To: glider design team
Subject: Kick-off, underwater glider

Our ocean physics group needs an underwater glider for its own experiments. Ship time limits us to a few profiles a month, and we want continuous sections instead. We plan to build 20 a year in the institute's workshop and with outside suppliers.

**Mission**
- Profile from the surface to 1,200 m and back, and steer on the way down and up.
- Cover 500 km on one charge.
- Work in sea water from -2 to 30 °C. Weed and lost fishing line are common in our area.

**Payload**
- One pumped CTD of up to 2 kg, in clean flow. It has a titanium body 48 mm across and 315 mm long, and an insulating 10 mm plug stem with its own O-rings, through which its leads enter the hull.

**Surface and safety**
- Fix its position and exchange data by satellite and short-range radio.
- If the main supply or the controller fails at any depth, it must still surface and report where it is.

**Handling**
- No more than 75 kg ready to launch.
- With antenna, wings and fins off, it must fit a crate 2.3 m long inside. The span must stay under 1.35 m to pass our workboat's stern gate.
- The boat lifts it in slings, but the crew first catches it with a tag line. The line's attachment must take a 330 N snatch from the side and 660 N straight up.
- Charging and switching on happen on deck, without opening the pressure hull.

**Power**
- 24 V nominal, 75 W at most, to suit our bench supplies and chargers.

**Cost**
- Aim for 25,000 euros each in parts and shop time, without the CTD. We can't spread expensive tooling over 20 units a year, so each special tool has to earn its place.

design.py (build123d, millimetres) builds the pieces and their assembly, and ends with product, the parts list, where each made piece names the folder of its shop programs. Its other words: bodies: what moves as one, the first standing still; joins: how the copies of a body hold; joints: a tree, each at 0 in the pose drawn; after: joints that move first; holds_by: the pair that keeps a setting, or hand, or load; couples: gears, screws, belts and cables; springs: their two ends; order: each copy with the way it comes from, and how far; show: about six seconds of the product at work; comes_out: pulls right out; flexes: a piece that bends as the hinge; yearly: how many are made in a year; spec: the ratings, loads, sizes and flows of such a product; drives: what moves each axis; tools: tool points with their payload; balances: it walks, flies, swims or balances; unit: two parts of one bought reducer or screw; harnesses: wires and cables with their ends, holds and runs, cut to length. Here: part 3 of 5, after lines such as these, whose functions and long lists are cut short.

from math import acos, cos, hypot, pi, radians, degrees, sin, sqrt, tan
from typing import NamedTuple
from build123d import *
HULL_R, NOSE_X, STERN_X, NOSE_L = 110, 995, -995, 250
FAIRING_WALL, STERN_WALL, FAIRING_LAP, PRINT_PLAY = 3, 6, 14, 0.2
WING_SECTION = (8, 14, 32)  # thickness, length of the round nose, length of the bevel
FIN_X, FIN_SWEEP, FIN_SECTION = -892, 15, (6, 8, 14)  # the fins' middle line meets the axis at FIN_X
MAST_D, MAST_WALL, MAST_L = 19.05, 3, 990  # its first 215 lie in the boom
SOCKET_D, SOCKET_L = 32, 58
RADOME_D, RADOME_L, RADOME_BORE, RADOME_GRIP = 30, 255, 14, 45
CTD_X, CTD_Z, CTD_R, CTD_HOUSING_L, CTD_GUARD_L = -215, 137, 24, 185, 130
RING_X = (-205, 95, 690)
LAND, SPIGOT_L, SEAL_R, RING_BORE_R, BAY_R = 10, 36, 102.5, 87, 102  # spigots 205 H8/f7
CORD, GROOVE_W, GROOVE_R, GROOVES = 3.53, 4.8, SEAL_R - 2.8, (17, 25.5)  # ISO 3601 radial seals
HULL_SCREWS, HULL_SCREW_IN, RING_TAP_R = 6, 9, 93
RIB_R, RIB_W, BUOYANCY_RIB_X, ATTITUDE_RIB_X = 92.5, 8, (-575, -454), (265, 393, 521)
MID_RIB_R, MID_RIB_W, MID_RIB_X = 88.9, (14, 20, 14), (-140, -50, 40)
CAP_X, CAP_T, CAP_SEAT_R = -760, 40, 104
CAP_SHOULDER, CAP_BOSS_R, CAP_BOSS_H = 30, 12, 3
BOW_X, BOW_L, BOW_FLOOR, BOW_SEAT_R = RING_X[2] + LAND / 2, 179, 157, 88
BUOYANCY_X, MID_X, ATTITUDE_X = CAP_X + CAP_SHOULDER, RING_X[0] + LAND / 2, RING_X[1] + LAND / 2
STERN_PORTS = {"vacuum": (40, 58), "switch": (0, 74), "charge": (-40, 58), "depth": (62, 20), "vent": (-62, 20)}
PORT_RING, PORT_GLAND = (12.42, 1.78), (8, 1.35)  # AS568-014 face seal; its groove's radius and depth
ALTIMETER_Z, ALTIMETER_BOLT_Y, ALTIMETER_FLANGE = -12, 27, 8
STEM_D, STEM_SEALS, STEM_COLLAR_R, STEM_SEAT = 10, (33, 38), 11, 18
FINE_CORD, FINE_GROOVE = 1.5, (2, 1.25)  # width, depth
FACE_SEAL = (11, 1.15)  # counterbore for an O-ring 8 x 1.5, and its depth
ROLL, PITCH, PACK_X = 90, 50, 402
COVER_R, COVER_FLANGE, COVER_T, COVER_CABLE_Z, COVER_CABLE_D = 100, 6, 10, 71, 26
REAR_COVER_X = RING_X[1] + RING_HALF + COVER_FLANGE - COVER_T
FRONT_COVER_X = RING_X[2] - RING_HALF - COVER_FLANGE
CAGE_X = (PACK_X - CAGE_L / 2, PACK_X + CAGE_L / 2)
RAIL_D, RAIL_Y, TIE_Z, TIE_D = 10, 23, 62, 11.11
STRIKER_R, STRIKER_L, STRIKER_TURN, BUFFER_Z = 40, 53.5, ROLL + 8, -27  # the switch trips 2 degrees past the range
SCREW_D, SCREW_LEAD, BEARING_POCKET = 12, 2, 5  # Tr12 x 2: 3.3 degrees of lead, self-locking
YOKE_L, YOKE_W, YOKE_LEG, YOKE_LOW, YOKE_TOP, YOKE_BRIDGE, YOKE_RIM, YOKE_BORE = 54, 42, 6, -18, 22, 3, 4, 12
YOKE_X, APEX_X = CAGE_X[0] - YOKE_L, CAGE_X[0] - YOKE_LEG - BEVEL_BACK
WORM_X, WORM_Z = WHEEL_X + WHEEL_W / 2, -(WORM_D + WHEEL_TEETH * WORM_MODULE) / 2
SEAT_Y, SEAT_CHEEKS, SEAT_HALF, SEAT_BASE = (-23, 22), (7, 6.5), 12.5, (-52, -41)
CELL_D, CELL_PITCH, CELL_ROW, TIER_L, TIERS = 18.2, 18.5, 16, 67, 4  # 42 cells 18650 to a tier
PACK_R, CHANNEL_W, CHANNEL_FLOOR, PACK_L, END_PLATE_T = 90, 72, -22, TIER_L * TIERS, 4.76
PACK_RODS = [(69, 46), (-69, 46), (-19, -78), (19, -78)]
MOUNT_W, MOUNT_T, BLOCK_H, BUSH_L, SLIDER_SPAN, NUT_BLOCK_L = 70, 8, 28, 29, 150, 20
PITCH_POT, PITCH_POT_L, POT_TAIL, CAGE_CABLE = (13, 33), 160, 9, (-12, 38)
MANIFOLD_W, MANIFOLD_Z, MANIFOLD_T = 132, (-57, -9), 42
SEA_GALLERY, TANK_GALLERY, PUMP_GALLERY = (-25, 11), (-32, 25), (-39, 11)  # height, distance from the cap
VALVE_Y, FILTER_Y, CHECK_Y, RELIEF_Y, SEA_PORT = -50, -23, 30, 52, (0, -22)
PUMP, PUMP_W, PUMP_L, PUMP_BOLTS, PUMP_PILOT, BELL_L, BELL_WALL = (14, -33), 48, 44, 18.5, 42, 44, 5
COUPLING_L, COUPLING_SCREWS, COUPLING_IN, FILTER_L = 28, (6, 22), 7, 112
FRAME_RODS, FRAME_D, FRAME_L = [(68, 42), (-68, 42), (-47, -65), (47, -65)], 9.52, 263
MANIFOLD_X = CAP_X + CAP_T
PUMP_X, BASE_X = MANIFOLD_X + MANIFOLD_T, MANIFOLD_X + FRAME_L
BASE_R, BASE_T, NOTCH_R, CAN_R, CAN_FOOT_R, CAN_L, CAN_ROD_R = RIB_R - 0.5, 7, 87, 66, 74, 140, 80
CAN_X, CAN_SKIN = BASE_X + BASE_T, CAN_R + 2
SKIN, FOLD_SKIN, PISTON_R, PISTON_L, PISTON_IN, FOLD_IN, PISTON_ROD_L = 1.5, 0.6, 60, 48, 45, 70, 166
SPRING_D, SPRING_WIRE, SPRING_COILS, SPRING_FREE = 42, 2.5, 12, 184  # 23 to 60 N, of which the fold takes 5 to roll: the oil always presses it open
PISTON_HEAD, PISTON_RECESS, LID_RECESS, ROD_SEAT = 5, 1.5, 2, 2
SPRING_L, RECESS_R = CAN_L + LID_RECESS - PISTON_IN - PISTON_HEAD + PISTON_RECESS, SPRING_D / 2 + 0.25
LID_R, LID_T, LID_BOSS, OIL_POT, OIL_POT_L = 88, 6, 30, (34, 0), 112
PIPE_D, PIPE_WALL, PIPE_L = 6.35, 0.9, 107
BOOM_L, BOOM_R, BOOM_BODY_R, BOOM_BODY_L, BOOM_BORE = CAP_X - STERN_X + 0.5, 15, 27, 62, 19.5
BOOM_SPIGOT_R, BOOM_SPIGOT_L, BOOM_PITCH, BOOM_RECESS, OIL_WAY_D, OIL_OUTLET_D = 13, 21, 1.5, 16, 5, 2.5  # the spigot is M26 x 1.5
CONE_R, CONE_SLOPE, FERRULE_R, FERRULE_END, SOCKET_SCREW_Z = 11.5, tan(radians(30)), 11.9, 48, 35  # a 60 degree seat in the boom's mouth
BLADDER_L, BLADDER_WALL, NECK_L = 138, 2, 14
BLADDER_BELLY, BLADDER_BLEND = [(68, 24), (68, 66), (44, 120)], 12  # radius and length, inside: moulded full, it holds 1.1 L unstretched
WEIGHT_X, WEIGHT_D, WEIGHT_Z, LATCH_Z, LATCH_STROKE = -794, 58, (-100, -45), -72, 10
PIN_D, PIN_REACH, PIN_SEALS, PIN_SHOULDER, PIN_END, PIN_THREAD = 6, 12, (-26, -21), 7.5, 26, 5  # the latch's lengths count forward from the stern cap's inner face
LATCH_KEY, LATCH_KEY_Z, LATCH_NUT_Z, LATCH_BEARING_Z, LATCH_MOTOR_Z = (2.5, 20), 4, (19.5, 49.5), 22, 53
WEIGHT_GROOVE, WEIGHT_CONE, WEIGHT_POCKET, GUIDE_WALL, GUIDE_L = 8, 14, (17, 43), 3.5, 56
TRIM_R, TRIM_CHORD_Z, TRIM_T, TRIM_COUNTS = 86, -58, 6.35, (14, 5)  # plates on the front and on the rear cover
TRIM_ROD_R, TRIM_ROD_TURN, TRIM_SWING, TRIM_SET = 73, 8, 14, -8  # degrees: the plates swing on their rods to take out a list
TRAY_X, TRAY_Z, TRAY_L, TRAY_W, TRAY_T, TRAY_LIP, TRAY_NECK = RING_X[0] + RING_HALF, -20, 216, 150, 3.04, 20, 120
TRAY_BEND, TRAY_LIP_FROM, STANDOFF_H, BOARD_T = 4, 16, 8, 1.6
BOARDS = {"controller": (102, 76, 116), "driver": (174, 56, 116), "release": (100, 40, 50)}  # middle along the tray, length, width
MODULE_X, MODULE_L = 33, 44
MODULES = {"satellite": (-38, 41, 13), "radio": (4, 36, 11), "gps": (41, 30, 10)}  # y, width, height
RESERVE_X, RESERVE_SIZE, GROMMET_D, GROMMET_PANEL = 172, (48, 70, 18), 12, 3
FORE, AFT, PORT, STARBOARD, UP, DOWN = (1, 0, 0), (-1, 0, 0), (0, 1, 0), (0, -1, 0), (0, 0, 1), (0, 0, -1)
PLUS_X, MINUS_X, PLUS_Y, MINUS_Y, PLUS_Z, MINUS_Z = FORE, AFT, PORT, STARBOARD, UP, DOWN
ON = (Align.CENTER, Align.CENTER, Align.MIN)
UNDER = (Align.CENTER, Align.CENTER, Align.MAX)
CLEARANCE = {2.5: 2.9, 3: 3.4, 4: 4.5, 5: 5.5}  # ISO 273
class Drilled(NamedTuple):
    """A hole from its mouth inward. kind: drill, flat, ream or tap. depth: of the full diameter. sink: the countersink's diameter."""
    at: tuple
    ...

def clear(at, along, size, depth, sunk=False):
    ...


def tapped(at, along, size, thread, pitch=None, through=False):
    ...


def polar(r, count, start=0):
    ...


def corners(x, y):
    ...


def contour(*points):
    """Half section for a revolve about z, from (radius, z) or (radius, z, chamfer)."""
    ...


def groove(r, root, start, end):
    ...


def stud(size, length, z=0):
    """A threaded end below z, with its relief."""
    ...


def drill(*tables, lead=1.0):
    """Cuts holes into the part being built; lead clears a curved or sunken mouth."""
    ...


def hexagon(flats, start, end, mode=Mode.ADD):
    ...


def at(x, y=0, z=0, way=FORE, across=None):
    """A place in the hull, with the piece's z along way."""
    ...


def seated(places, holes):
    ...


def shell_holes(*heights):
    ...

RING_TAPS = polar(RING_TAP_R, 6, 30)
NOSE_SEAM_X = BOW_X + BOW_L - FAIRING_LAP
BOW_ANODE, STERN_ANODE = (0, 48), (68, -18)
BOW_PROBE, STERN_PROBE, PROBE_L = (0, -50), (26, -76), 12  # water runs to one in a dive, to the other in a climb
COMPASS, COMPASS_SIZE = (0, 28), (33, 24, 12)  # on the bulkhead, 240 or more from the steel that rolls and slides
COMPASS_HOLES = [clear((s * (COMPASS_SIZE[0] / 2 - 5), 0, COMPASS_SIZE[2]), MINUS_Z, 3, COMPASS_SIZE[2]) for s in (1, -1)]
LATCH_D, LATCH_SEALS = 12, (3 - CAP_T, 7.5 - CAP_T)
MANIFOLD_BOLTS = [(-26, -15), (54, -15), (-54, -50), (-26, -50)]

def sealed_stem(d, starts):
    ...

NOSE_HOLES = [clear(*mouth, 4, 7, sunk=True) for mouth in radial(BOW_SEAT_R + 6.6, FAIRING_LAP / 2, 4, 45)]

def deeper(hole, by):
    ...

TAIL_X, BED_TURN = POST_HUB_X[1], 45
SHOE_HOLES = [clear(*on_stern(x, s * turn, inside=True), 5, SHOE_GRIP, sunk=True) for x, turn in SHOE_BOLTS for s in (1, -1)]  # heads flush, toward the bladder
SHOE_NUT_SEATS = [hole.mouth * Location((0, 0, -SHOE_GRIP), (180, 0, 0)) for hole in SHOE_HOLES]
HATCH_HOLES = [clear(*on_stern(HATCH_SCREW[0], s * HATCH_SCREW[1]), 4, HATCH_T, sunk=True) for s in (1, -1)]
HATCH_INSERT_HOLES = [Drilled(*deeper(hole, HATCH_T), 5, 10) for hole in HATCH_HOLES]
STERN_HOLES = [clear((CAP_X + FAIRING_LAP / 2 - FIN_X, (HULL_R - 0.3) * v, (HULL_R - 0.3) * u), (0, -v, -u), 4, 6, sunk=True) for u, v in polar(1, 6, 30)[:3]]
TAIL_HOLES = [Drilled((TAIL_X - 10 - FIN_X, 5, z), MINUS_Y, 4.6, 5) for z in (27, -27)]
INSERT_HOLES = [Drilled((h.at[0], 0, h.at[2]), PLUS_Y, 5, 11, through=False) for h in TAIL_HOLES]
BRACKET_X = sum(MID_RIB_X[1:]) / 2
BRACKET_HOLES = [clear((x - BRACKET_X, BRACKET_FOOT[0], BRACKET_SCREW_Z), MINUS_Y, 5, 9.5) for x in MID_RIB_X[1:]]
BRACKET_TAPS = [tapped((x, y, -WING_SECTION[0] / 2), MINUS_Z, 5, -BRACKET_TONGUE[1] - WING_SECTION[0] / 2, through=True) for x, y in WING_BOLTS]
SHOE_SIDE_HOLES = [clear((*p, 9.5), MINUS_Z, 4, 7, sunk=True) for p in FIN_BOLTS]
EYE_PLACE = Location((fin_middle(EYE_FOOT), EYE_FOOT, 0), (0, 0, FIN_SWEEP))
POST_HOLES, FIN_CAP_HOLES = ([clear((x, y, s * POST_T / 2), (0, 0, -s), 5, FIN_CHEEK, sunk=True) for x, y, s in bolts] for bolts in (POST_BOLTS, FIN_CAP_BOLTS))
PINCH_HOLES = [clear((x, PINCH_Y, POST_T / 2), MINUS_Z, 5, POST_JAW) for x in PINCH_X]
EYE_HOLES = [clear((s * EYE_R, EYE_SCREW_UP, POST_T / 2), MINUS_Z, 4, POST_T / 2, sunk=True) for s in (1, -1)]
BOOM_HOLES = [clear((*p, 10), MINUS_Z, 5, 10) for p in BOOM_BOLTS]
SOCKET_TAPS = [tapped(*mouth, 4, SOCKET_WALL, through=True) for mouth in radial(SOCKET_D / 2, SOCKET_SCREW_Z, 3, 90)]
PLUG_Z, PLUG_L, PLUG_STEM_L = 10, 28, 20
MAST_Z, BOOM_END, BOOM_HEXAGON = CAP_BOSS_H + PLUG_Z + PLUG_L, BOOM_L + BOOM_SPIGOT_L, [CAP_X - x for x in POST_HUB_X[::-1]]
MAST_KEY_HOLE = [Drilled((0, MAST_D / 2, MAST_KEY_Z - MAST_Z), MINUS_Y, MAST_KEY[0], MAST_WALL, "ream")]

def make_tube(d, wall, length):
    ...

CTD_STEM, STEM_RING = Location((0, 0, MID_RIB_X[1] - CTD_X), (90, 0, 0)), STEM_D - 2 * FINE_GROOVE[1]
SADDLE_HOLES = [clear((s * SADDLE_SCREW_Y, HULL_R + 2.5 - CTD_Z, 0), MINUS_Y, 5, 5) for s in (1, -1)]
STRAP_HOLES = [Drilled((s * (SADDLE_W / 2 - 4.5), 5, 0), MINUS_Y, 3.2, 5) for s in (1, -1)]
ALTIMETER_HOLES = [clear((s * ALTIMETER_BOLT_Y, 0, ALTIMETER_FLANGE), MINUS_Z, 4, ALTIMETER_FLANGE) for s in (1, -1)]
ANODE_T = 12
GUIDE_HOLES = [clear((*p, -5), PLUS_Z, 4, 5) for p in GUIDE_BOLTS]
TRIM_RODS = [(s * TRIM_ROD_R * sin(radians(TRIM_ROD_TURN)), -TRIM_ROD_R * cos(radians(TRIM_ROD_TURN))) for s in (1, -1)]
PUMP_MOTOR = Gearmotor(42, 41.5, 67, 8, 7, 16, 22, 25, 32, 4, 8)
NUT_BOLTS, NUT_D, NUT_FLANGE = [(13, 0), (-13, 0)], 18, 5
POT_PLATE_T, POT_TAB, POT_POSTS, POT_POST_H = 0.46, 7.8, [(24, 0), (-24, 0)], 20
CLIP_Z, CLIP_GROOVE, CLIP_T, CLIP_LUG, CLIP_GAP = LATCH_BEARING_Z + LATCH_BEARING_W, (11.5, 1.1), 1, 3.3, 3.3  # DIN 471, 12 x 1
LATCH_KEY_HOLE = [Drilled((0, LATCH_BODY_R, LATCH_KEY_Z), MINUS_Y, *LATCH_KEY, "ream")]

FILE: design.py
# ---------------------------------------------------------------- Pitch carriage and battery
BLOCK_BOLT_Y, LUG_T = 10.2, 4.76
LUG_BOLTS = [(10, 9), (-10, 9)]
BLOCK_X = (-SLIDER_SPAN / 2, 0, SLIDER_SPAN / 2)
MOUNT_HOLES = [clear((x, s * BLOCK_BOLT_Y, 0), PLUS_Z, 4, MOUNT_T, sunk=True) for x in BLOCK_X for s in (1, -1)]
MOUNT_ENDS, MOUNT_WINDOWS = (-26, -10, 10, 26), [(35, 0), (-35, 0)]
MOUNT_TAPS = [tapped((s * PACK_L / 2, y, MOUNT_T / 2), (-s, 0, 0), 4, 12.5) for s in (1, -1) for y in MOUNT_ENDS]
BLOCK_TAPS = [tapped((s * BLOCK_BOLT_Y, -BLOCK_H / 2, 0), PLUS_Y, 4, 7.1) for s in (1, -1)]
SLIDER_HOLES = [*[Drilled((s * RAIL_Y, 0, BUSH_L / 2), MINUS_Z, 19.05, BUSH_L, "ream", sink=19.8) for s in (1, -1)], Drilled((0, 0, BUSH_L / 2), MINUS_Z, SCREW_D + 2, BUSH_L),
                *[tapped((*p, BUSH_L / 2), MINUS_Z, 3, 8.5) for p in LUG_BOLTS]]
NUT_BLOCK_HOLES = [Drilled((0, 0, NUT_BLOCK_L / 2), MINUS_Z, NUT_D, NUT_BLOCK_L, "ream", sink=NUT_D + 0.8), *[tapped((*p, NUT_BLOCK_L / 2), MINUS_Z, 3, 8.5) for p in NUT_BOLTS]]
LUG_HOLES = [clear((*p, LUG_T), MINUS_Z, 3, LUG_T) for p in (*LUG_BOLTS, PITCH_POT)]
END_PLATE_HOLES = [clear((y, CHANNEL_FLOOR + MOUNT_T / 2, END_PLATE_T), MINUS_Z, 4, END_PLATE_T) for y in MOUNT_ENDS]
PACK_ROD_HOLES = [clear((*p, END_PLATE_T), MINUS_Z, 5, END_PLATE_T) for p in PACK_RODS]


def make_mounting_plate():
    with BuildPart() as plate:
        Box(PACK_L, MOUNT_W, MOUNT_T, align=ON)
        with BuildSketch(), Locations(*MOUNT_WINDOWS):
            RectangleRounded(42, 42, 10)
        extrude(amount=MOUNT_T, mode=Mode.SUBTRACT)
        drill(MOUNT_HOLES, MOUNT_TAPS)
    return plate.part


def make_slider_block():
    with BuildPart() as block:
        Box(MOUNT_W, BLOCK_H, BUSH_L)
        fillet(block.edges().filter_by(Axis.Z).group_by(Axis.Y)[-1], 8)
        drill(SLIDER_HOLES, BLOCK_TAPS)
    return block.part


def make_nut_block():
    with BuildPart() as block:
        Box(34, BLOCK_H, NUT_BLOCK_L)
        fillet(block.edges().filter_by(Axis.Z).group_by(Axis.Y)[-1], 5)
        drill(NUT_BLOCK_HOLES, BLOCK_TAPS)
    return block.part


def make_pot_lug():
    with BuildPart() as lug:
        with BuildSketch() as outline:
            Polygon((-16, 4), (16, 4), (PITCH_POT[0] + 6, PITCH_POT[1] + 6), (PITCH_POT[0] - 6, PITCH_POT[1] + 6), (-16, 14), align=None)
            fillet(outline.vertices(), 3)
            Circle(SCREW_D / 2 + 1.5, mode=Mode.SUBTRACT)
        extrude(amount=LUG_T)
        drill(LUG_HOLES)
    return lug.part


def horseshoe(floor):
    """The pack's section: a half cylinder whose sides rise beside the cage."""
    with BuildSketch() as sketch:
        Circle(PACK_R)
        with Locations((0, floor)):
            Rectangle(CHANNEL_W, 2 * PACK_R, align=(Align.CENTER, Align.MIN), mode=Mode.SUBTRACT)
        fillet(sketch.vertices().group_by(Axis.Y)[-1], 5)
    return sketch.sketch


def make_pack_end_plate():
    with BuildPart() as plate:
        extrude(horseshoe(CHANNEL_FLOOR + MOUNT_T + 3), END_PLATE_T)
        drill(END_PLATE_HOLES, PACK_ROD_HOLES)
    return plate.part


PROTECTOR, PROTECTOR_Z, PACK_LEAD_Z, PACK_FUSE_L = (7, 44, 84), 46, 32, 22
PROTECTOR_END = (PROTECTOR[2] - TIER_L) / 2 - PACK_FUSE_L
HOLDER_PITCH, PACK_BRIDGE = (PACK_L - 4) / TIERS, (5, 6, 8)  # a bridge on the next cell holder takes the tie that keeps the lead's flexing off the plug


def make_battery_pack():
    """Spot-welded cells between holders, with a liner on the channel's floor and the protection board on its wall; its fuse holder ends in an MR30 socket."""
    room = CELL_D / 2 + 0.3
    grid = [((i + j % 2 / 2) * CELL_PITCH, (j + 1) * CELL_ROW) for i in range(-5, 6) for j in range(-7, 6)]
    cells = [(y, z) for y, z in grid if hypot(y, z) <= PACK_R - room and hypot(max(abs(y) - CHANNEL_W / 2, 0), max(CHANNEL_FLOOR - z, 0)) >= room]
    with BuildPart() as pack:
        with Locations(*cells):
            Cylinder(CELL_D / 2, PACK_L - 2)
        for k in range(TIERS + 1):
            extrude(Pos(0, 0, k * HOLDER_PITCH - PACK_L / 2) * horseshoe(CHANNEL_FLOOR), 4)
        with Locations((0, CHANNEL_FLOOR - 0.25)):
            Box(CHANNEL_W, 0.5, PACK_L - 2)
        with Locations(((PROTECTOR[0] - CHANNEL_W) / 2, PROTECTOR_Z, PROTECTOR_END)):
            Box(*PROTECTOR, align=UNDER)
            with Locations((0, PACK_LEAD_Z - PROTECTOR_Z)):
                Box(PROTECTOR[0], 14, PACK_FUSE_L, align=ON)
        with Locations((PACK_BRIDGE[0] / 2 - CHANNEL_W / 2 - 0.5, PACK_LEAD_Z, HOLDER_PITCH)):
            Box(*PACK_BRIDGE)
            Box(2, PACK_BRIDGE[1], 4, mode=Mode.SUBTRACT)
        with Locations(*PACK_RODS):
            Cylinder(3.75, PACK_L)  # insulating sleeves
            Cylinder(2.75, PACK_L, mode=Mode.SUBTRACT)
    return pack.part


# ---------------------------------------------------------------- Buoyancy drive
PUMP_SCREWS = [(PUMP[0] + u, PUMP[1] + v) for u, v in corners(PUMP_BOLTS, PUMP_BOLTS)]
PUMP_INLET, PUMP_OUTLET = (5, TANK_GALLERY[0]), (19, PUMP_GALLERY[0])
CAVITY, CAVITY_LEAD_D = (22, MANIFOLD_T - SEA_GALLERY[1]), 9.2  # depths of a valve's body and nose; the 30 degree lead-in for the nose's O-ring
NOSE_D, NOSE_SEAL, VALVE_COLLAR = 8, -26, 2.5
VALVE_MOUTHS = {"solenoid": ((VALVE_Y, SEA_GALLERY[0], MANIFOLD_T), MINUS_Z), "relief": ((RELIEF_Y, PUMP_GALLERY[0], MANIFOLD_T), MINUS_Z), "check": ((CHECK_Y, MANIFOLD_Z[0], PUMP_GALLERY[1]), PLUS_Y)}
GALLERIES = [Drilled((s * MANIFOLD_W / 2, *level), (-s, 0, 0), 8, depth, "tap", False, 0, 1, 9.5)
             for s, level, depth in ((1, SEA_GALLERY, 67), (-1, SEA_GALLERY, 67), (1, TANK_GALLERY, 67), (-1, TANK_GALLERY, 67), (1, PUMP_GALLERY, 50))]
MANIFOLD_BOLT_HOLES = [clear((*p, MANIFOLD_T), MINUS_Z, 5, MANIFOLD_T) for p in MANIFOLD_BOLTS]
SEAL_SEATS = [Drilled(mouth, along, *FACE_SEAL, "flat", False) for mouth, along in (((*SEA_PORT, 0), PLUS_Z), ((*PUMP_INLET, MANIFOLD_T), MINUS_Z), ((*PUMP_OUTLET, MANIFOLD_T), MINUS_Z))]
MANIFOLD_HOLES = [*GALLERIES, *MANIFOLD_BOLT_HOLES, *SEAL_SEATS,
                  *[hole for mouth in VALVE_MOUTHS.values() for hole in (Drilled(*mouth, 14, CAVITY[0], "flat", False, 0, 1.5, 12), Drilled(*mouth, NOSE_D, CAVITY[1], "ream", False))],
                  Drilled((FILTER_Y, TANK_GALLERY[0], MANIFOLD_T), MINUS_Z, 10, 17, "tap", False, 0, 1, 10), Drilled((*SEA_PORT, 0), PLUS_Z, OIL_WAY_D, 12, through=False),
                  Drilled((*PUMP_INLET, MANIFOLD_T), MINUS_Z, 5, 17, through=False), Drilled((*PUMP_OUTLET, MANIFOLD_T), MINUS_Z, 3.5, 30, through=False),
                  *[tapped((*p, MANIFOLD_T), MINUS_Z, 4, 12) for p in PUMP_SCREWS[::2]]]
CAVITY_LEADS = [Drilled(*deeper(Drilled(*mouth, 14, 0), CAVITY[0]), CAVITY_LEAD_D, CAVITY_LEAD_D / 2 / tan(radians(30))) for mouth in VALVE_MOUTHS.values()]


def make_manifold():
    """Out: filter, tank gallery, pump, pump gallery, check valve, sea gallery. Back: sea gallery, solenoid valve, tank gallery."""
    with BuildPart() as block:
        with BuildSketch(), Locations((0, sum(MANIFOLD_Z) / 2)):
            RectangleRounded(MANIFOLD_W, MANIFOLD_Z[1] - MANIFOLD_Z[0], 5)
        extrude(amount=MANIFOLD_T)
        for hole in MANIFOLD_HOLES:
            drill([hole])
        for lead in CAVITY_LEADS:
            with Locations(lead.mouth):
                Cone(0, lead.d / 2, lead.depth, align=UNDER, mode=Mode.SUBTRACT)
    return block.part


def make_cartridge(head, coil=0):
    """Screw-in valve M14 x 1.5: an O-ring on its nose parts the port at its tip from the port at its side, and one under its collar closes the cavity."""
    r = NOSE_D / 2 - 0.025
    with BuildPart() as valve:
        revolve(contour((1.5, -27), (r, -27, 0.3), *sealed_stem(NOSE_D, [NOSE_SEAL]), (r, -21), (5, -21), (5, -9.5), (7, -9.5, 0.8), (7, FACE_SEAL[1]), (9.1, FACE_SEAL[1]), (9.1, 0),
                        (10.5, 0), (10.5, VALVE_COLLAR), (0, VALVE_COLLAR), (0, -15), (1.5, -15)), Axis.Z)
        with Locations((0, 0, -17.5)):
            Cylinder(1.25, 12, rotation=(90, 0, 0), mode=Mode.SUBTRACT)
        hexagon(17, VALVE_COLLAR, head)
        if coil:
            revolve(contour((0, head), (14, head, 1), (14, head + coil, 1), (8, head + coil), (8, head + coil + 6, 1), (0, head + coil + 6)), Axis.Z)
    return valve.part


COIL_L, VALVE_HEAD = 36, 7


def make_pipe_fitting(length):
    """M10 x 1 stud and a compression nut for quarter-inch tube. The long one holds a filter, and brings both hexagons out beyond pump and coil, where spanners fit."""
    with BuildPart() as fitting:
        Cylinder(5, 8, align=UNDER)
        Cylinder(6.5, length, align=ON)
        hexagon(14, length - 22, length - 15)
        hexagon(14, length - 12, length)
        Cylinder(2.25, 3 * length, mode=Mode.SUBTRACT)
        with Locations((0, 0, length)):
            Cylinder(PIPE_D / 2, 10, align=UNDER, mode=Mode.SUBTRACT)
    return fitting.part


def make_oil_pipe():
    return make_tube(PIPE_D, PIPE_WALL, PIPE_L)


def make_screw_plug():
    with BuildPart() as plug:
        revolve(contour((0, -7), (4, -7, 0.6), (4, 0), (6, 0), (6, 4, 0.5), (0, 4)), Axis.Z)
        hexagon(4, 0.5, 4, Mode.SUBTRACT)
    return plug.part


PUMP_HOLES = [clear((*p, PUMP_L - 4.5), MINUS_Z, 4, PUMP_L) for p in corners(PUMP_BOLTS, PUMP_BOLTS)[::2]]
PUMP_TAPS = [tapped((*p, PUMP_L), MINUS_Z, 4, 9) for p in corners(PUMP_BOLTS, PUMP_BOLTS)[1::2]]


def make_pump():
    with BuildPart() as pump:
        with BuildSketch(Plane.XY, Plane.XY.offset(PUMP_L - 13)):
            RectangleRounded(PUMP_W, PUMP_W, 5)
        extrude(amount=13)
        Cylinder(PUMP_PILOT / 2 - 0.02, PUMP_L + 2, align=ON)
        drill(PUMP_HOLES, PUMP_TAPS, [Drilled((*h.at[:2], PUMP_L), MINUS_Z, 7.6, 4.5, "flat", False) for h in PUMP_HOLES], [Drilled((0, 0, PUMP_L + 2), MINUS_Z, 8.1, 14, "flat", False)],
              [Drilled((y - PUMP[0], z - PUMP[1], 0), PLUS_Z, 4, 14) for y, z in (PUMP_INLET, PUMP_OUTLET)])
        with Locations((0, 0, 14)):
            Cylinder(12, 4, align=ON, mode=Mode.SUBTRACT)  # the barrel's room
    return pump.part


BELL_HOLES = [clear((*p, BELL_L), MINUS_Z, 4, BELL_L) for p in corners(PUMP_BOLTS, PUMP_BOLTS)[1::2]]
BELL_MOTOR_HOLES = [clear((*p, BELL_L - BELL_WALL), PLUS_Z, 4, BELL_WALL) for p in PUMP_MOTOR.bolts]
BELL_ACCESS = [Drilled((0, PUMP_W / 2, COUPLING_IN + z), MINUS_Y, 8, 4) for z in COUPLING_SCREWS]
COUPLING_TAPS = [tapped((0, 9, z), MINUS_Y, 4, 5.5, through=True) for z in COUPLING_SCREWS]


def make_bell_housing():
    with BuildPart() as bell:
        with BuildSketch():
            RectangleRounded(PUMP_W, PUMP_W, 5)
            Circle(PUMP_MOTOR.boss / 2, mode=Mode.SUBTRACT)
        extrude(amount=BELL_L)
        Cylinder(PUMP_PILOT / 2, BELL_L - BELL_WALL, align=ON, mode=Mode.SUBTRACT)
        chamfer(bell.edges().filter_by(GeomType.CIRCLE).group_by(Axis.Z)[0].sort_by(SortBy.RADIUS)[-1], 0.3)
        drill(BELL_HOLES, BELL_MOTOR_HOLES, BELL_ACCESS)
    return bell.part


def make_coupling():
    with BuildPart() as sleeve:
        revolve(contour((4, 0, 0.4), (9, 0, 0.5), (9, COUPLING_L, 0.5), (4, COUPLING_L, 0.4)), Axis.Z)
        drill(COUPLING_TAPS)
    return sleeve.part


CAN_RODS, BASE_PILOT, BLEED = polar(CAN_ROD_R, 4, 45), 2, (0, 52)
BASE_HOLES = [clear((*p, BASE_T + BASE_PILOT), MINUS_Z, 5, BASE_T + BASE_PILOT) for p in FRAME_RODS]
BASE_TAPS = [*[tapped((*p, 0), PLUS_Z, 5, BASE_T + BASE_PILOT, through=True) for p in CAN_RODS], tapped((FILTER_Y, TANK_GALLERY[0], 0), PLUS_Z, 10, BASE_T - 2, 1, True),
             tapped((*BLEED, 0), PLUS_Z, 8, BASE_T - 2, 1, True)]

def make_reservoir_base():
    """Closes the inner bladder, and steadies the frame in a ring of the hull."""
    rim = BASE_T + BASE_PILOT
    with BuildPart() as base:
        revolve(contour((0, 0), (BASE_R, 0, 1), (BASE_R, rim, 1), (CAN_FOOT_R, rim, 0.4), (CAN_FOOT_R, BASE_T), (PISTON_R, BASE_T), (PISTON_R, BASE_T - 2), (0, BASE_T - 2)), Axis.Z)
        with BuildSketch(), PolarLocations(NOTCH_R + 10, 4):
            SlotCenterToCenter(20, 20)
        extrude(amount=rim, mode=Mode.SUBTRACT)
        drill(BASE_HOLES, BASE_TAPS)
    return base.part


RIM_SQUEEZED, PISTON_BOSS_R = SKIN - 0.3, 5


def make_guide_can():
    with BuildPart() as can:
        revolve(contour((CAN_R, RIM_SQUEEZED, 0.6), (CAN_FOOT_R - 2, RIM_SQUEEZED), (CAN_FOOT_R - 2, 0), (CAN_FOOT_R - 0.05, 0, 0.4), (CAN_FOOT_R - 0.05, 8), (CAN_SKIN, 12), (CAN_SKIN, CAN_L, 0.4), (CAN_R, CAN_L, 0.6)), Axis.Z)
    return can.part


def make_inner_bladder():
    """Rolling diaphragm, moulded with its fold: thin where it rolls, thick where rim and crown are clamped."""
    middle, outer = (CAN_R + PISTON_R) / 2, (CAN_R - PISTON_R) / 2
    with BuildPart() as bladder:
        with BuildSketch(Plane.XZ):
            with BuildLine():
                back = ThreePointArc((CAN_R, FOLD_IN), (middle, FOLD_IN + outer), (PISTON_R, FOLD_IN))
                wet = ThreePointArc((CAN_R - FOLD_SKIN, FOLD_IN), (middle, FOLD_IN + outer - FOLD_SKIN), (PISTON_R + FOLD_SKIN, FOLD_IN))
                Polyline(back @ 0, (CAN_R, SKIN), (CAN_FOOT_R - 2.6, SKIN), (CAN_FOOT_R - 2.6, 0), (CAN_R - FOLD_SKIN, 0), wet @ 0)
                Polyline(back @ 1, (PISTON_R, PISTON_IN), (PISTON_BOSS_R, PISTON_IN), (PISTON_BOSS_R, PISTON_IN - SKIN), (PISTON_R + FOLD_SKIN, PISTON_IN - SKIN), wet @ 1)
            make_face()
        revolve(axis=Axis.Z)
    return bladder.part


DISC_T, BONDED_T = 1.21, 1
PISTON_HOLES = [clear((*OIL_POT, 0), PLUS_Z, 3, PISTON_HEAD, sunk=True)]


def make_piston():
    """The disc comes down on its boss, with the diaphragm squeezed by a fifth."""
    floor = PISTON_HEAD - PISTON_RECESS
    with BuildPart() as piston:
        revolve(contour((2.75, -RIM_SQUEEZED), (PISTON_BOSS_R, -RIM_SQUEEZED), (PISTON_BOSS_R, 0), (PISTON_R, 0, 1.5), (PISTON_R, PISTON_L, 0.5), (PISTON_R - 2.5, PISTON_L, 0.5),
                        (PISTON_R - 2.5, PISTON_HEAD), (RECESS_R, PISTON_HEAD), (RECESS_R, floor), (5, floor), (5, ROD_SEAT), (2.75, ROD_SEAT)), Axis.Z)
        drill(PISTON_HOLES)
    return piston.part


def make_bladder_disc():
    with BuildPart() as disc:
        Cylinder(PISTON_R - 4, DISC_T, align=ON)
        Hole(2.75)
    return disc.part


def make_piston_spring():
    return make_tube(SPRING_D, SPRING_WIRE, SPRING_L)


PISTON_ROD_TAP = [tapped((0, 0, 0), PLUS_Z, 5, 12)]


def make_piston_rod():
    with BuildPart() as rod:
        revolve(contour((0, 0), (4.98, 0, 0.5), (4.98, PISTON_ROD_L, 1), (0, PISTON_ROD_L)), Axis.Z)
        drill(PISTON_ROD_TAP)
    return rod.part


LID_WINDOWS = polar(42, 3, 60)
LID_HOLES = [clear((*p, LID_T), MINUS_Z, 5, LID_T) for p in CAN_RODS]
LID_TAPS = [tapped((*OIL_POT, LID_T), MINUS_Z, 10, LID_T, 1, True)]


def make_can_lid():
    """Its windows let the hull's vacuum behind the piston."""
    with BuildPart() as lid:
        revolve(contour((6, LID_RECESS, 0.5), (RECESS_R, LID_RECESS), (RECESS_R, 0), (CAN_SKIN + 0.05, 0), (CAN_SKIN + 0.05, -2, 0.4), (CAN_R + 7, -2), (CAN_R + 7, 0),
                        (LID_R, 0, 0.5), (LID_R, LID_T, 0.5), (11, LID_T), (11, LID_BOSS, 0.5), (6, LID_BOSS, 0.5)), Axis.Z)
        with BuildSketch():
            with PolarLocations(NOTCH_R + 10, 4):
                SlotCenterToCenter(20, 20)
            with Locations(*LID_WINDOWS):
                Circle(16)
        extrude(amount=LID_T, mode=Mode.SUBTRACT)
        drill(LID_HOLES, LID_TAPS)
    return lid.part


def make_guide_bush():
    with BuildPart() as bush:
        revolve(contour((5.02, 1), (9, 1), (9, 0), (6.02, 0), (6.02, -9, 0.4), (5.02, -9)), Axis.Z)
    return bush.part


FRAME_TAP = [tapped((0, 0, FRAME_L), MINUS_Z, 5, 15)]


def make_frame_rod():
    with BuildPart() as rod:
        revolve(contour(*stud(6, 10), (FRAME_D / 2, 0), (FRAME_D / 2, FRAME_L, 0.4), (0, FRAME_L)), Axis.Z)
        drill(FRAME_TAP)
    return rod.part


def bladder_body(grow):
    """The room within the outer bladder, from the wide neck to the narrow one, grown by so much."""
    line = [(BOOM_BODY_R, -NECK_L), (BOOM_BODY_R, BLADDER_BELLY[0][1]), *BLADDER_BELLY, (BOOM_R, BLADDER_L - NECK_L - 2), (BOOM_R, BLADDER_L + NECK_L)]
    with BuildPart() as body:
        with BuildSketch(Plane.XZ) as section:
            Polygon((0, -NECK_L), *line, (0, BLADDER_L + NECK_L), align=None)
            fillet([v for v in section.vertices() if v.X > BOOM_BODY_R + 1], BLADDER_BLEND)
            fillet([v for v in section.vertices() if v.X < BOOM_BODY_R + 1 and 0 < v.Y < BLADDER_L], BLADDER_WALL + 2)
            if grow:
                offset(amount=grow)
            Rectangle(HULL_R, BLADDER_L, align=Align.MIN, mode=Mode.INTERSECT)
        revolve(axis=Axis.Z)
    return body.part


def make_outer_bladder():
    with BuildPart() as bladder:
        add(bladder_body(BLADDER_WALL))
        add(bladder_body(0), mode=Mode.SUBTRACT)
    return bladder.part


def make_band_clamp(seat_r):
    r = seat_r + BLADDER_WALL - 0.3
    with BuildPart() as clamp:
        Cylinder(r + 0.6, 7)
        with Locations((0, r + 1.2, 0)):
            Box(8, 4, 7)
        Cylinder(r, 7, mode=Mode.SUBTRACT)
    return clamp.part


# ---------------------------------------------------------------- Electronics; the tray's x runs forward from the aft ring, its top is z = 0
BOARD_EDGE = 4.5


def board_holes(name):
    _, length, width = BOARDS[name]
    return corners(length / 2 - BOARD_EDGE, width / 2 - BOARD_EDGE)


def board_posts(name):
    return [(BOARDS[name][0] + x, y) for x, y in board_holes(name)]


def module_taps(length):
    return [tapped((s * (length / 2 - 5), 0, 0), PLUS_Z, 3, 6.5) for s in (1, -1)]


TRUNK_Y, MOUNT_H, TRAY_PASS = 63.5, 5, (63.5, -42)
TIE_MOUNTS = [(26, -TRUNK_Y), (125, -TRUNK_Y), (26, TRUNK_Y), (62, TRUNK_Y)]
RESERVE_BOLTS = [(0, s * (RESERVE_SIZE[1] / 2 + 8)) for s in (1, -1)]
TRAY_TAPS = [tapped((*p, 0), MINUS_Z, 3, TRAY_T, through=True) for p in (*[p for name in BOARDS for p in board_posts(name)], *TIE_MOUNTS, *[(RESERVE_X + x, y) for x, y in RESERVE_BOLTS])]
TRAY_MODULE_HOLES = [clear((MODULE_X + tap.at[0], y, -TRAY_T), PLUS_Z, 3, TRAY_T) for y, *_ in MODULES.values() for tap in module_taps(MODULE_L)]
TRAY_BOLTS = [clear((TRAY_T, y, z - TRAY_Z), MINUS_X, 4, TRAY_T) for y, z in RING_TAPS[3:]]


def tray_deck():
    """The flat between the three bends, with a hole for wires to the underside."""
    edge = TRAY_BEND + TRAY_T
    with BuildSketch() as deck:
        with Locations((TRAY_LIP_FROM, 0)):
            Rectangle(TRAY_L - TRAY_LIP_FROM, TRAY_W - 2 * edge, align=(Align.MIN, Align.CENTER))
        with Locations((edge, 0)):
            Rectangle(TRAY_LIP_FROM, TRAY_NECK, align=(Align.MIN, Align.CENTER))
        with Locations(*[hole.at[:2] for hole in TRAY_MODULE_HOLES]):
            Circle(CLEARANCE[3] / 2, mode=Mode.SUBTRACT)
        with Locations(TRAY_PASS):
            Circle(GROMMET_D / 2, mode=Mode.SUBTRACT)
    return deck.sketch


def tray_flange():
    """The apron that bolts to the ring, in y and z, with the stern wires' window."""
    edge = TRAY_BEND + TRAY_T
    with BuildSketch() as flange:
        with Locations((0, -TRAY_Z)):
            Circle(RING_TAP_R + 7)
        with Locations((0, -edge - 11)):
            Rectangle(2 * HULL_R, HULL_R, align=(Align.CENTER, Align.MAX), mode=Mode.INTERSECT)
        with Locations((0, -edge)):
            Rectangle(TRAY_NECK, 12, align=(Align.CENTER, Align.MAX))
        with Locations((0, -42)):
            SlotOverall(90, 36, mode=Mode.SUBTRACT)
        with Locations(*[hole.at[1:] for hole in TRAY_BOLTS]):
            Circle(CLEARANCE[4] / 2, mode=Mode.SUBTRACT)
    return flange.sketch


def make_tray():
    edge = TRAY_BEND + TRAY_T
    with BuildPart() as tray:
        extrude(tray_deck(), -TRAY_T)
        extrude(Plane.YZ * tray_flange(), TRAY_T)
        with BuildSketch(Plane.XZ), Locations((edge, -edge)):
            Circle(edge)
            Circle(TRAY_BEND, mode=Mode.SUBTRACT)
            Rectangle(edge, edge, align=(Align.MAX, Align.MIN), mode=Mode.INTERSECT)
        extrude(amount=TRAY_NECK / 2, both=True)
        with BuildSketch(Plane.YZ.offset(TRAY_LIP_FROM)):
            with Locations((TRAY_W / 2 - edge, -edge)):
                Circle(edge)
                Circle(TRAY_BEND, mode=Mode.SUBTRACT)
                Rectangle(edge, edge, align=Align.MIN, mode=Mode.INTERSECT)
            with Locations((TRAY_W / 2, -edge)):
                Rectangle(TRAY_T, TRAY_LIP - edge, align=Align.MAX)
            mirror(about=Plane.YZ)
        extrude(amount=TRAY_L - TRAY_LIP_FROM, dir=PLUS_X)
        drill(TRAY_TAPS)
    return tray.part


def bare_board(name):
    with BuildPart() as board:
        Box(*BOARDS[name][1:], BOARD_T, align=ON)
        with Locations(*board_holes(name)):
            Hole(1.6)
    return board.part


def make_controller_board():
    return bare_board("controller")


def make_driver_board():
    return bare_board("driver")


def make_release_board():
    return bare_board("release")


SOCKET_H = 6


def module_case(length, width, height):
    """With a JST PH socket on top."""
    with BuildPart() as case:
        Box(length, width, height, align=ON)
        fillet(case.edges().filter_by(Axis.Z), 2)
        with Locations((0, 0, height)):
            Box(4.5, 9.9, SOCKET_H, align=ON)
    return case.part


def make_module(length, width, height):
    """A cased unit with an SMA jack aft."""
    with BuildPart() as module:
        add(module_case(length, width, height))
        with Locations(Location((-length / 2, 0, height / 2 + 1), (0, -90, 0))):
            Cylinder(3.1, 6, align=ON)
        drill(module_taps(length))
    return module.part


def make_compass():
    with BuildPart() as compass:
        add(module_case(*COMPASS_SIZE))
        drill(COMPASS_HOLES)
    return compass.part


def make_reserve_battery():
    length, width, height = RESERVE_SIZE
    with BuildPart() as battery:
        with BuildSketch(Plane.YZ), Locations((0, height / 2)):
            SlotOverall(width, height)
        extrude(amount=length / 2, both=True)
    return battery.part


HOLDER_HOLES = [clear((*p, 4), MINUS_Z, 3, 4) for p in RESERVE_BOLTS]


def make_reserve_holder():
    length, width, height = RESERVE_SIZE
    with BuildPart() as holder:
        Box(length + 4.4, width + 4.4, height + 2, align=ON)
        fillet(holder.edges().filter_by(Axis.Z), 2)
        with BuildSketch():
            SlotOverall(width + 28, 14, rotation=90)
        extrude(amount=4)
        Box(length + 2 * PRINT_PLAY, width + 2 * PRINT_PLAY, height, align=ON, mode=Mode.SUBTRACT)
        Box(2 * length, 20, height - 6, align=ON, mode=Mode.SUBTRACT)
        drill(HOLDER_HOLES)
    return holder.part


# ---------------------------------------------------------------- Standard parts
HEADS = {2.5: (4.5, 2), 3: (5.5, 2.5), 4: (7, 3), 5: (8.5, 4)}  # ISO 4762: head, key
SMALL_KEYS = {3: 2, 4: 2.5, 5: 3}  # ISO 7380 and ISO 10642


def shank(d, length):
    return [(0, -length), (d / 2, -length, 0.12 * d)]


def make_cap_screw(d, length):
    with BuildPart() as screw:
        revolve(contour(*shank(d, length), (d / 2, 0), (HEADS[d][0] / 2, 0), (HEADS[d][0] / 2, d, 0.1 * d), (0, d)), Axis.Z)
        hexagon(HEADS[d][1], 0.45 * d, d, Mode.SUBTRACT)
    return screw.part


def make_button_screw(d, length):
    with BuildPart() as screw:
        revolve(contour(*shank(d, length), (d / 2, 0), (0.95 * d, 0), (0.95 * d, 0.08 * d), (0.86 * d, 0.22 * d), (0.39 * d, 0.55 * d), (0, 0.55 * d)), Axis.Z)
        hexagon(SMALL_KEYS[d], 0.1 * d, d, Mode.SUBTRACT)
    return screw.part


def make_sunk_screw(d, length):
    with BuildPart() as screw:
        revolve(contour(*shank(d, length), (d / 2, -0.62 * d), (1.12 * d, 0), (0, 0)), Axis.Z)
        hexagon(SMALL_KEYS[d], -0.44 * d, 0, Mode.SUBTRACT)
    return screw.part


def make_set_screw(d, length):
    with BuildPart() as screw:
        revolve(contour(*shank(d, length), (d / 2, 0), (0, 0)), Axis.Z)
        hexagon(d / 2, -0.39 * length, 0, Mode.SUBTRACT)
    return screw.part


def make_tapping_screw(d, length):
    with BuildPart() as screw:
        revolve(contour((0, -length), (0.1 * d, -length), (d / 2, 0.8 * d - length), (d / 2, 0), (0.95 * d, 0), (0.95 * d, 0.48 * d), (0.62 * d, 0.83 * d), (0, 0.83 * d)), Axis.Z)
        with Locations((0, 0, 0.83 * d)), PolarLocations(0, 2, angular_range=180):
            Box(d, 0.2 * d, 0.9 * d, mode=Mode.SUBTRACT)
    return screw.part


def make_threaded_rod(d, length):
    with BuildPart() as rod:
        revolve(contour(*shank(d, length), (d / 2, 0), (0, 0)), Axis.Z)
    return rod.part


def make_dowel(d, length):
    with BuildPart() as pin:
        revolve(contour((0, 0), (d / 2, 0, d / 10), (d / 2, length, d / 10), (0, length)), Axis.Z)
    return pin.part


def make_nut(d, flats, height):
    with BuildPart() as nut:
        hexagon(flats, 0, height)
        Hole(d / 2)
    return nut.part


def make_locking_nut():
    with BuildPart() as nut:
        hexagon(8, 0, 4.7)
        revolve(contour((0, 4.7), (3.75, 4.7), (3.2, 6.2), (0, 6.2)), Axis.Z)
        Hole(2.5)
    return nut.part


def make_insert():
    with BuildPart() as insert:
        Cylinder(2.5, 8, align=UNDER)
        Hole(2)
    return insert.part


def make_standoff(height):
    with BuildPart() as standoff:
        hexagon(5.5, 0, height)
        Cylinder(1.5, 6, align=UNDER)
        with Locations((0, 0, height)):
            Cylinder(1.5, 6, align=UNDER, mode=Mode.SUBTRACT)
    return standoff.part


def make_grommet():
    r, under = GROMMET_D / 2, -GROMMET_PANEL - 2
    with BuildPart() as grommet:
        revolve(contour((r - 2, 2, 0.4), (r + 2, 2, 0.6), *groove(r + 2, r, 0, -GROMMET_PANEL), (r + 2, under, 0.6), (r - 2, under, 0.4)), Axis.Z)
    return grommet.part


def make_tie_mount():
    with BuildPart() as mount:
        Box(7, 9, MOUNT_H, align=ON)
        with Locations((0, 0, MOUNT_H / 2)):
            Box(3.6, 9, 2, mode=Mode.SUBTRACT)
        Cylinder(1.5, 4, align=UNDER)
    return mount.part


def make_o_ring(bore, cord):
    with BuildPart() as ring:
        Torus((bore + cord) / 2, cord / 2)
    return ring.part


# ---------------------------------------------------------------- Where every copy stands
def lift(place, z):
    return place * Pos(0, 0, z)


def on_flat(place, tap, flat, length):
    """A set screw whose tip bears on a shaft's flat, so far from the axis."""
    return place * tap._replace(at=(0, flat + length, tap.at[2])).mouth


CAP, BOW, MID, NOSE = at(CAP_X), at(BOW_X), at(MID_X), at(NOSE_SEAM_X)
SEA_PORTS = {**{name: at(CAP_X, *p, AFT) for name, p in STERN_PORTS.items()}, "antenna": at(CAP_X - CAP_BOSS_H, way=AFT)}
SHOULDERS = [at(BUOYANCY_X), *[place for x in RING_X for place in (at(x - LAND / 2, way=AFT), at(x + LAND / 2))]]
BOOM = at(CAP_X, way=AFT)
MAST, SOCKET = lift(BOOM, MAST_Z), lift(BOOM, BOOM_L)
RADOME = lift(MAST, MAST_L - RADOME_GRIP)
FINS = [at(FIN_X, way=STARBOARD), at(FIN_X, way=PORT)]
EYE = FINS[0] * EYE_PLACE
BRACKETS = [at(BRACKET_X, way=UP), at(BRACKET_X, way=UP, across=AFT)]
SADDLES = [at(x, 0, CTD_Z) for x in MID_RIB_X[::2]]
ANODES = [at(CAP_X, *STERN_ANODE, AFT), at(BOW_X + BOW_L, *BOW_ANODE)]
TRIM_STACKS, TRIM_ROD_L = [at(FRONT_COVER_X + COVER_T), at(REAR_COVER_X, way=AFT)], (120, 70)
COMPASS_AT = at(BOW_X + BOW_FLOOR, *COMPASS, AFT)
LATCH, ALTIMETER, CTD_AT = at(MANIFOLD_X, 0, LATCH_Z), at(BOW_X + BOW_L, 0, ALTIMETER_Z), at(CTD_X, 0, CTD_Z)
LATCH_MOTOR_AT = at(MANIFOLD_X + LATCH_MOTOR_Z, 0, LATCH_Z, AFT)

MANIFOLD, PUMP_AT, BASE, CAN, LID = at(MANIFOLD_X), at(PUMP_X, *PUMP), at(BASE_X), at(CAN_X), at(CAN_X + CAN_L)
VALVES = {name: MANIFOLD * Drilled(*mouth, 14, 0).mouth for name, mouth in VALVE_MOUTHS.items()}
BELL = lift(PUMP_AT, PUMP_L)
PUMP_MOTOR_AT, COUPLING, PISTON = at(PUMP_X + PUMP_L + BELL_L, *PUMP, AFT), lift(BELL, COUPLING_IN), lift(CAN, PISTON_IN)
PIPE_LINE = (FILTER_Y, TANK_GALLERY[0])
DISC = at(CAN_X + PISTON_IN - RIM_SQUEEZED, way=AFT)
CAN_ROD_L, PACK_ROD_L = 162, 292

REAR_COVER, FRONT_COVER, YOKE, STUB, SEAT = at(REAR_COVER_X), at(FRONT_COVER_X), at(YOKE_X), at(CAGE_X[1]), at(WORM_X)
PLATES = [at(CAGE_X[0]), at(CAGE_X[1], way=AFT)]
CLAMP, WORM, ROLL_MOTOR_AT = at(REAR_COVER_X, way=AFT), at(WORM_X, 0, WORM_Z, PORT, AFT), at(WORM_X, SEAT_Y[1], WORM_Z, STARBOARD)
PITCH_MOTOR_AT, MOTOR_GEAR, SCREW_GEAR = at(APEX_X, 0, YOKE_TOP, DOWN), at(APEX_X, way=UP, across=AFT), at(APEX_X)
SCREW_BEARINGS = [at(CAGE_X[0] + BEARING_POCKET, way=AFT), at(CAGE_X[1] - BEARING_POCKET)]
POT_PLATE_X = FRONT_COVER_X + COVER_T + POT_POST_H
ROLL_POT = at(POT_PLATE_X + POT_PLATE_T, way=AFT)
SWITCH_X = CAGE_X[0] - STRIKER_L - 1
MOUNT, SLIDERS, LEAD_NUT = at(PACK_X, 0, CHANNEL_FLOOR, UP), [at(PACK_X + x) for x in BLOCK_X[::2]], at(PACK_X + NUT_BLOCK_L / 2, way=AFT)
LUG_X = PACK_X + SLIDER_SPAN / 2 + BUSH_L / 2
END_PLATES = [at(PACK_X - PACK_L / 2, way=AFT), at(PACK_X + PACK_L / 2)]

TRAY = at(TRAY_X, 0, TRAY_Z, UP)
UNDER_TRAY = at(TRAY_X, 0, TRAY_Z - TRAY_T, DOWN)
BOARD_AT = {name: (UNDER_TRAY if name == "release" else TRAY) * Pos(size[0], 0, STANDOFF_H) for name, size in BOARDS.items()}
POSTS = [BOARD_AT[name] * Pos(*p, -STANDOFF_H) for name in BOARDS for p in board_holes(name)]
RESERVE = UNDER_TRAY * Pos(RESERVE_X, 0, 0)

PLACES = {
    "Stern cap": CAP, "Buoyancy module": at(BUOYANCY_X), "Mid module": MID, "Attitude module": at(ATTITUDE_X), "Bow module": BOW,
    "Joint ring": [at(x) for x in RING_X], "Ring frame": [at(x) for x in (*BUOYANCY_RIB_X, *ATTITUDE_RIB_X)],
    "Hull O-ring": [lift(shoulder, g + GROOVE_W / 2) for shoulder in SHOULDERS for g in GROOVES],
    "Hull screw": seated(SHOULDERS, shell_holes(HULL_SCREW_IN)),
    "Nose fairing": NOSE, "Nose screw": seated(NOSE, NOSE_HOLES),
    "Upper stern fairing": FINS[0] * Rot(X=-BED_TURN), "Lower stern fairing": FINS[1] * Rot(X=-BED_TURN), "Stern screw": seated(FINS, STERN_HOLES),
    "Tail screw": seated(FINS[1], TAIL_HOLES), "Tail insert": seated(FINS[0], INSERT_HOLES),
    "Hatch": FINS[0], "Hatch screw": seated(FINS[0], HATCH_HOLES), "Hatch insert": seated(FINS[0], HATCH_INSERT_HOLES),
    "Wing": [at(0, way=UP), at(0, way=DOWN)], "Wing bracket": BRACKETS, "Bracket screw": seated(BRACKETS, BRACKET_HOLES),
    "Wing screw": [lift(p, WING_SECTION[0]) for p in seated(BRACKETS, BRACKET_TAPS)],
    "Fin collar": FINS[0], "Fin shoe": FINS[1], "Shoe screw": seated(FINS, SHOE_HOLES), "Shoe nut": [fin * seat for fin in FINS for seat in SHOE_NUT_SEATS],
    "Fin": FINS[1], "Fin screw": seated(FINS[1], SHOE_SIDE_HOLES),
    "Fin post": FINS[0], "Pinch screw": seated(FINS[0], PINCH_HOLES), "Upper fin": FINS[0], "Upper fin screw": seated(FINS[0], POST_HOLES),
    "Fin cap": EYE, "Fin cap screw": seated(EYE, FIN_CAP_HOLES), "Recovery eye": EYE, "Eye screw": seated(EYE, EYE_HOLES),
    "Stern boom": BOOM, "Boom screw": seated(BOOM, BOOM_HOLES), "Boom O-ring": BOOM * Pos(*SEA_PORT, FACE_SEAL[1] / 2),
    "Mast bush": MAST, "Mast ferrule": SOCKET, "Mast key": [lift(p, -MAST_WALL - 0.5) for p in seated(MAST, MAST_KEY_HOLE)],
    "Antenna connector": SEA_PORTS["antenna"], "Antenna plug": lift(SEA_PORTS["antenna"], PLUG_Z),
    "Mast socket": SOCKET, "Socket screw": [lift(p, FERRULE_R + 4 - SOCKET_D / 2) for p in seated(SOCKET, SOCKET_TAPS)], "Mast": MAST, "Radome": RADOME, "Antenna head": lift(RADOME, RADOME_L),
    "CTD housing": CTD_AT, "CTD stem": CTD_AT * CTD_STEM, "CTD guard": lift(CTD_AT, CTD_HOUSING_L), "CTD O-ring": [lift(CTD_AT * CTD_STEM, z + FINE_GROOVE[0] / 2) for z in STEM_SEALS],
    "CTD saddle": SADDLES, "Saddle screw": seated(SADDLES, SADDLE_HOLES), "CTD strap": SADDLES, "Strap screw": seated(SADDLES, STRAP_HOLES),
    "Face O-ring": [lift(p, PORT_GLAND[1] / 2) for p in (*SEA_PORTS.values(), ALTIMETER)], "Latch O-ring": [lift(LATCH, z + FINE_GROOVE[0] / 2) for z in LATCH_SEALS],
    "Altimeter": ALTIMETER, "Altimeter screw": seated(ALTIMETER, ALTIMETER_HOLES), "Pressure sensor": SEA_PORTS["depth"], "Vacuum plug": SEA_PORTS["vacuum"], "Hull vent": SEA_PORTS["vent"],
    "Leak probe": [at(MANIFOLD_X, *STERN_PROBE), at(BOW_X + BOW_FLOOR, *BOW_PROBE, AFT)],
    "Bulkhead connector": SEA_PORTS["switch"], "Charge connector": SEA_PORTS["charge"], "Switching plug": lift(SEA_PORTS["switch"], PLUG_Z), "Dummy plug": lift(SEA_PORTS["charge"], PLUG_Z),
    "Anode": ANODES, "Anode screw": [lift(p, ANODE_T) for p in ANODES],
    "Latch housing": LATCH, "Latch pin": LATCH, "Pin O-ring": [lift(LATCH, z + FINE_GROOVE[0] / 2) for z in PIN_SEALS], "Latch key": [lift(p, -LATCH_KEY[1]) for p in seated(LATCH, LATCH_KEY_HOLE)],
    "Latch nut": LATCH, "Latch bearing outer ring": lift(LATCH, LATCH_BEARING_Z), "Latch bearing inner ring": lift(LATCH, LATCH_BEARING_Z), "Latch circlip": lift(LATCH, CLIP_Z),
    "Latch cup": LATCH, "Latch motor": LATCH_MOTOR_AT, "Latch motor shaft": LATCH_MOTOR_AT,
    "Drop weight": at(WEIGHT_X, 0, WEIGHT_Z[0], UP), "Weight guide": CAP, "Guide screw": seated(CAP, GUIDE_HOLES),
    "Ejector spring": at(WEIGHT_X, 0, WEIGHT_Z[1] - WEIGHT_POCKET[1], UP),
    "Trim weight": [lift(p, k * TRIM_T) * Rot(Z=s * TRIM_SET) for p, count, s in zip(TRIM_STACKS, TRIM_COUNTS, (1, -1)) for k in range(count)],
    "Front trim rod": [TRIM_STACKS[0] * Pos(*p, TRIM_ROD_L[0] - COVER_T) for p in TRIM_RODS], "Rear trim rod": [TRIM_STACKS[1] * Pos(*p, TRIM_ROD_L[1] - COVER_T) for p in TRIM_RODS],
    "Trim nut": [stack * Pos(*p, count * TRIM_T) for stack, count in zip(TRIM_STACKS, TRIM_COUNTS) for p in TRIM_RODS],

    "Manifold": MANIFOLD, "Manifold screw": seated(MANIFOLD, MANIFOLD_BOLT_HOLES), "Screw plug": [*seated(MANIFOLD, GALLERIES), at(BASE_X, *BLEED, AFT)],
    "Port O-ring": [lift(p, -FACE_SEAL[1] / 2) for p in seated(MANIFOLD, SEAL_SEATS)],
    "Solenoid valve": VALVES["solenoid"], "Relief valve": VALVES["relief"], "Check valve": VALVES["check"],
    "Valve nose O-ring": [lift(p, NOSE_SEAL + FINE_GROOVE[0] / 2) for p in VALVES.values()], "Valve collar O-ring": [lift(p, FACE_SEAL[1] / 2) for p in VALVES.values()],
    "Oil filter": at(PUMP_X, *PIPE_LINE), "Oil pipe": at(PUMP_X + FILTER_L - 10, *PIPE_LINE), "Pipe fitting": at(BASE_X, *PIPE_LINE, AFT),
    "Pump": PUMP_AT, "Pump shaft": PUMP_AT, "Pump screw": [*seated(PUMP_AT, PUMP_HOLES), *seated(BELL, BELL_HOLES)],
    "Bell housing": BELL, "Coupling": COUPLING, "Coupling screw": [on_flat(COUPLING, tap, 3, 6) for tap in COUPLING_TAPS],
    "Pump motor": PUMP_MOTOR_AT, "Pump motor shaft": PUMP_MOTOR_AT, "Pump motor screw": seated(BELL, BELL_MOTOR_HOLES),
    "Frame rod": [at(MANIFOLD_X, *p) for p in FRAME_RODS], "Frame screw": seated(BASE, BASE_HOLES),
    "Reservoir base": BASE, "Guide can": CAN, "Inner bladder": CAN, "Can lid": LID,
    "Can rod": [at(BASE_X + CAN_ROD_L, *p) for p in CAN_RODS], "Can nut": seated(LID, LID_HOLES),

    "Piston spring": lift(PISTON, PISTON_HEAD - PISTON_RECESS), "Guide bush": [at(CAN_X + CAN_L + LID_RECESS, way=AFT), lift(LID, LID_BOSS)],
    "Piston": PISTON, "Piston rod": lift(PISTON, ROD_SEAT), "Bladder disc": DISC, "Bonded seal": lift(DISC, DISC_T), "Piston screw": lift(DISC, DISC_T + BONDED_T),
    "Oil potentiometer": lift(LID, LID_T) * Pos(*OIL_POT), "Oil potentiometer rod": PISTON * Pos(*OIL_POT, PISTON_HEAD), "Oil rod screw": seated(PISTON, PISTON_HOLES),
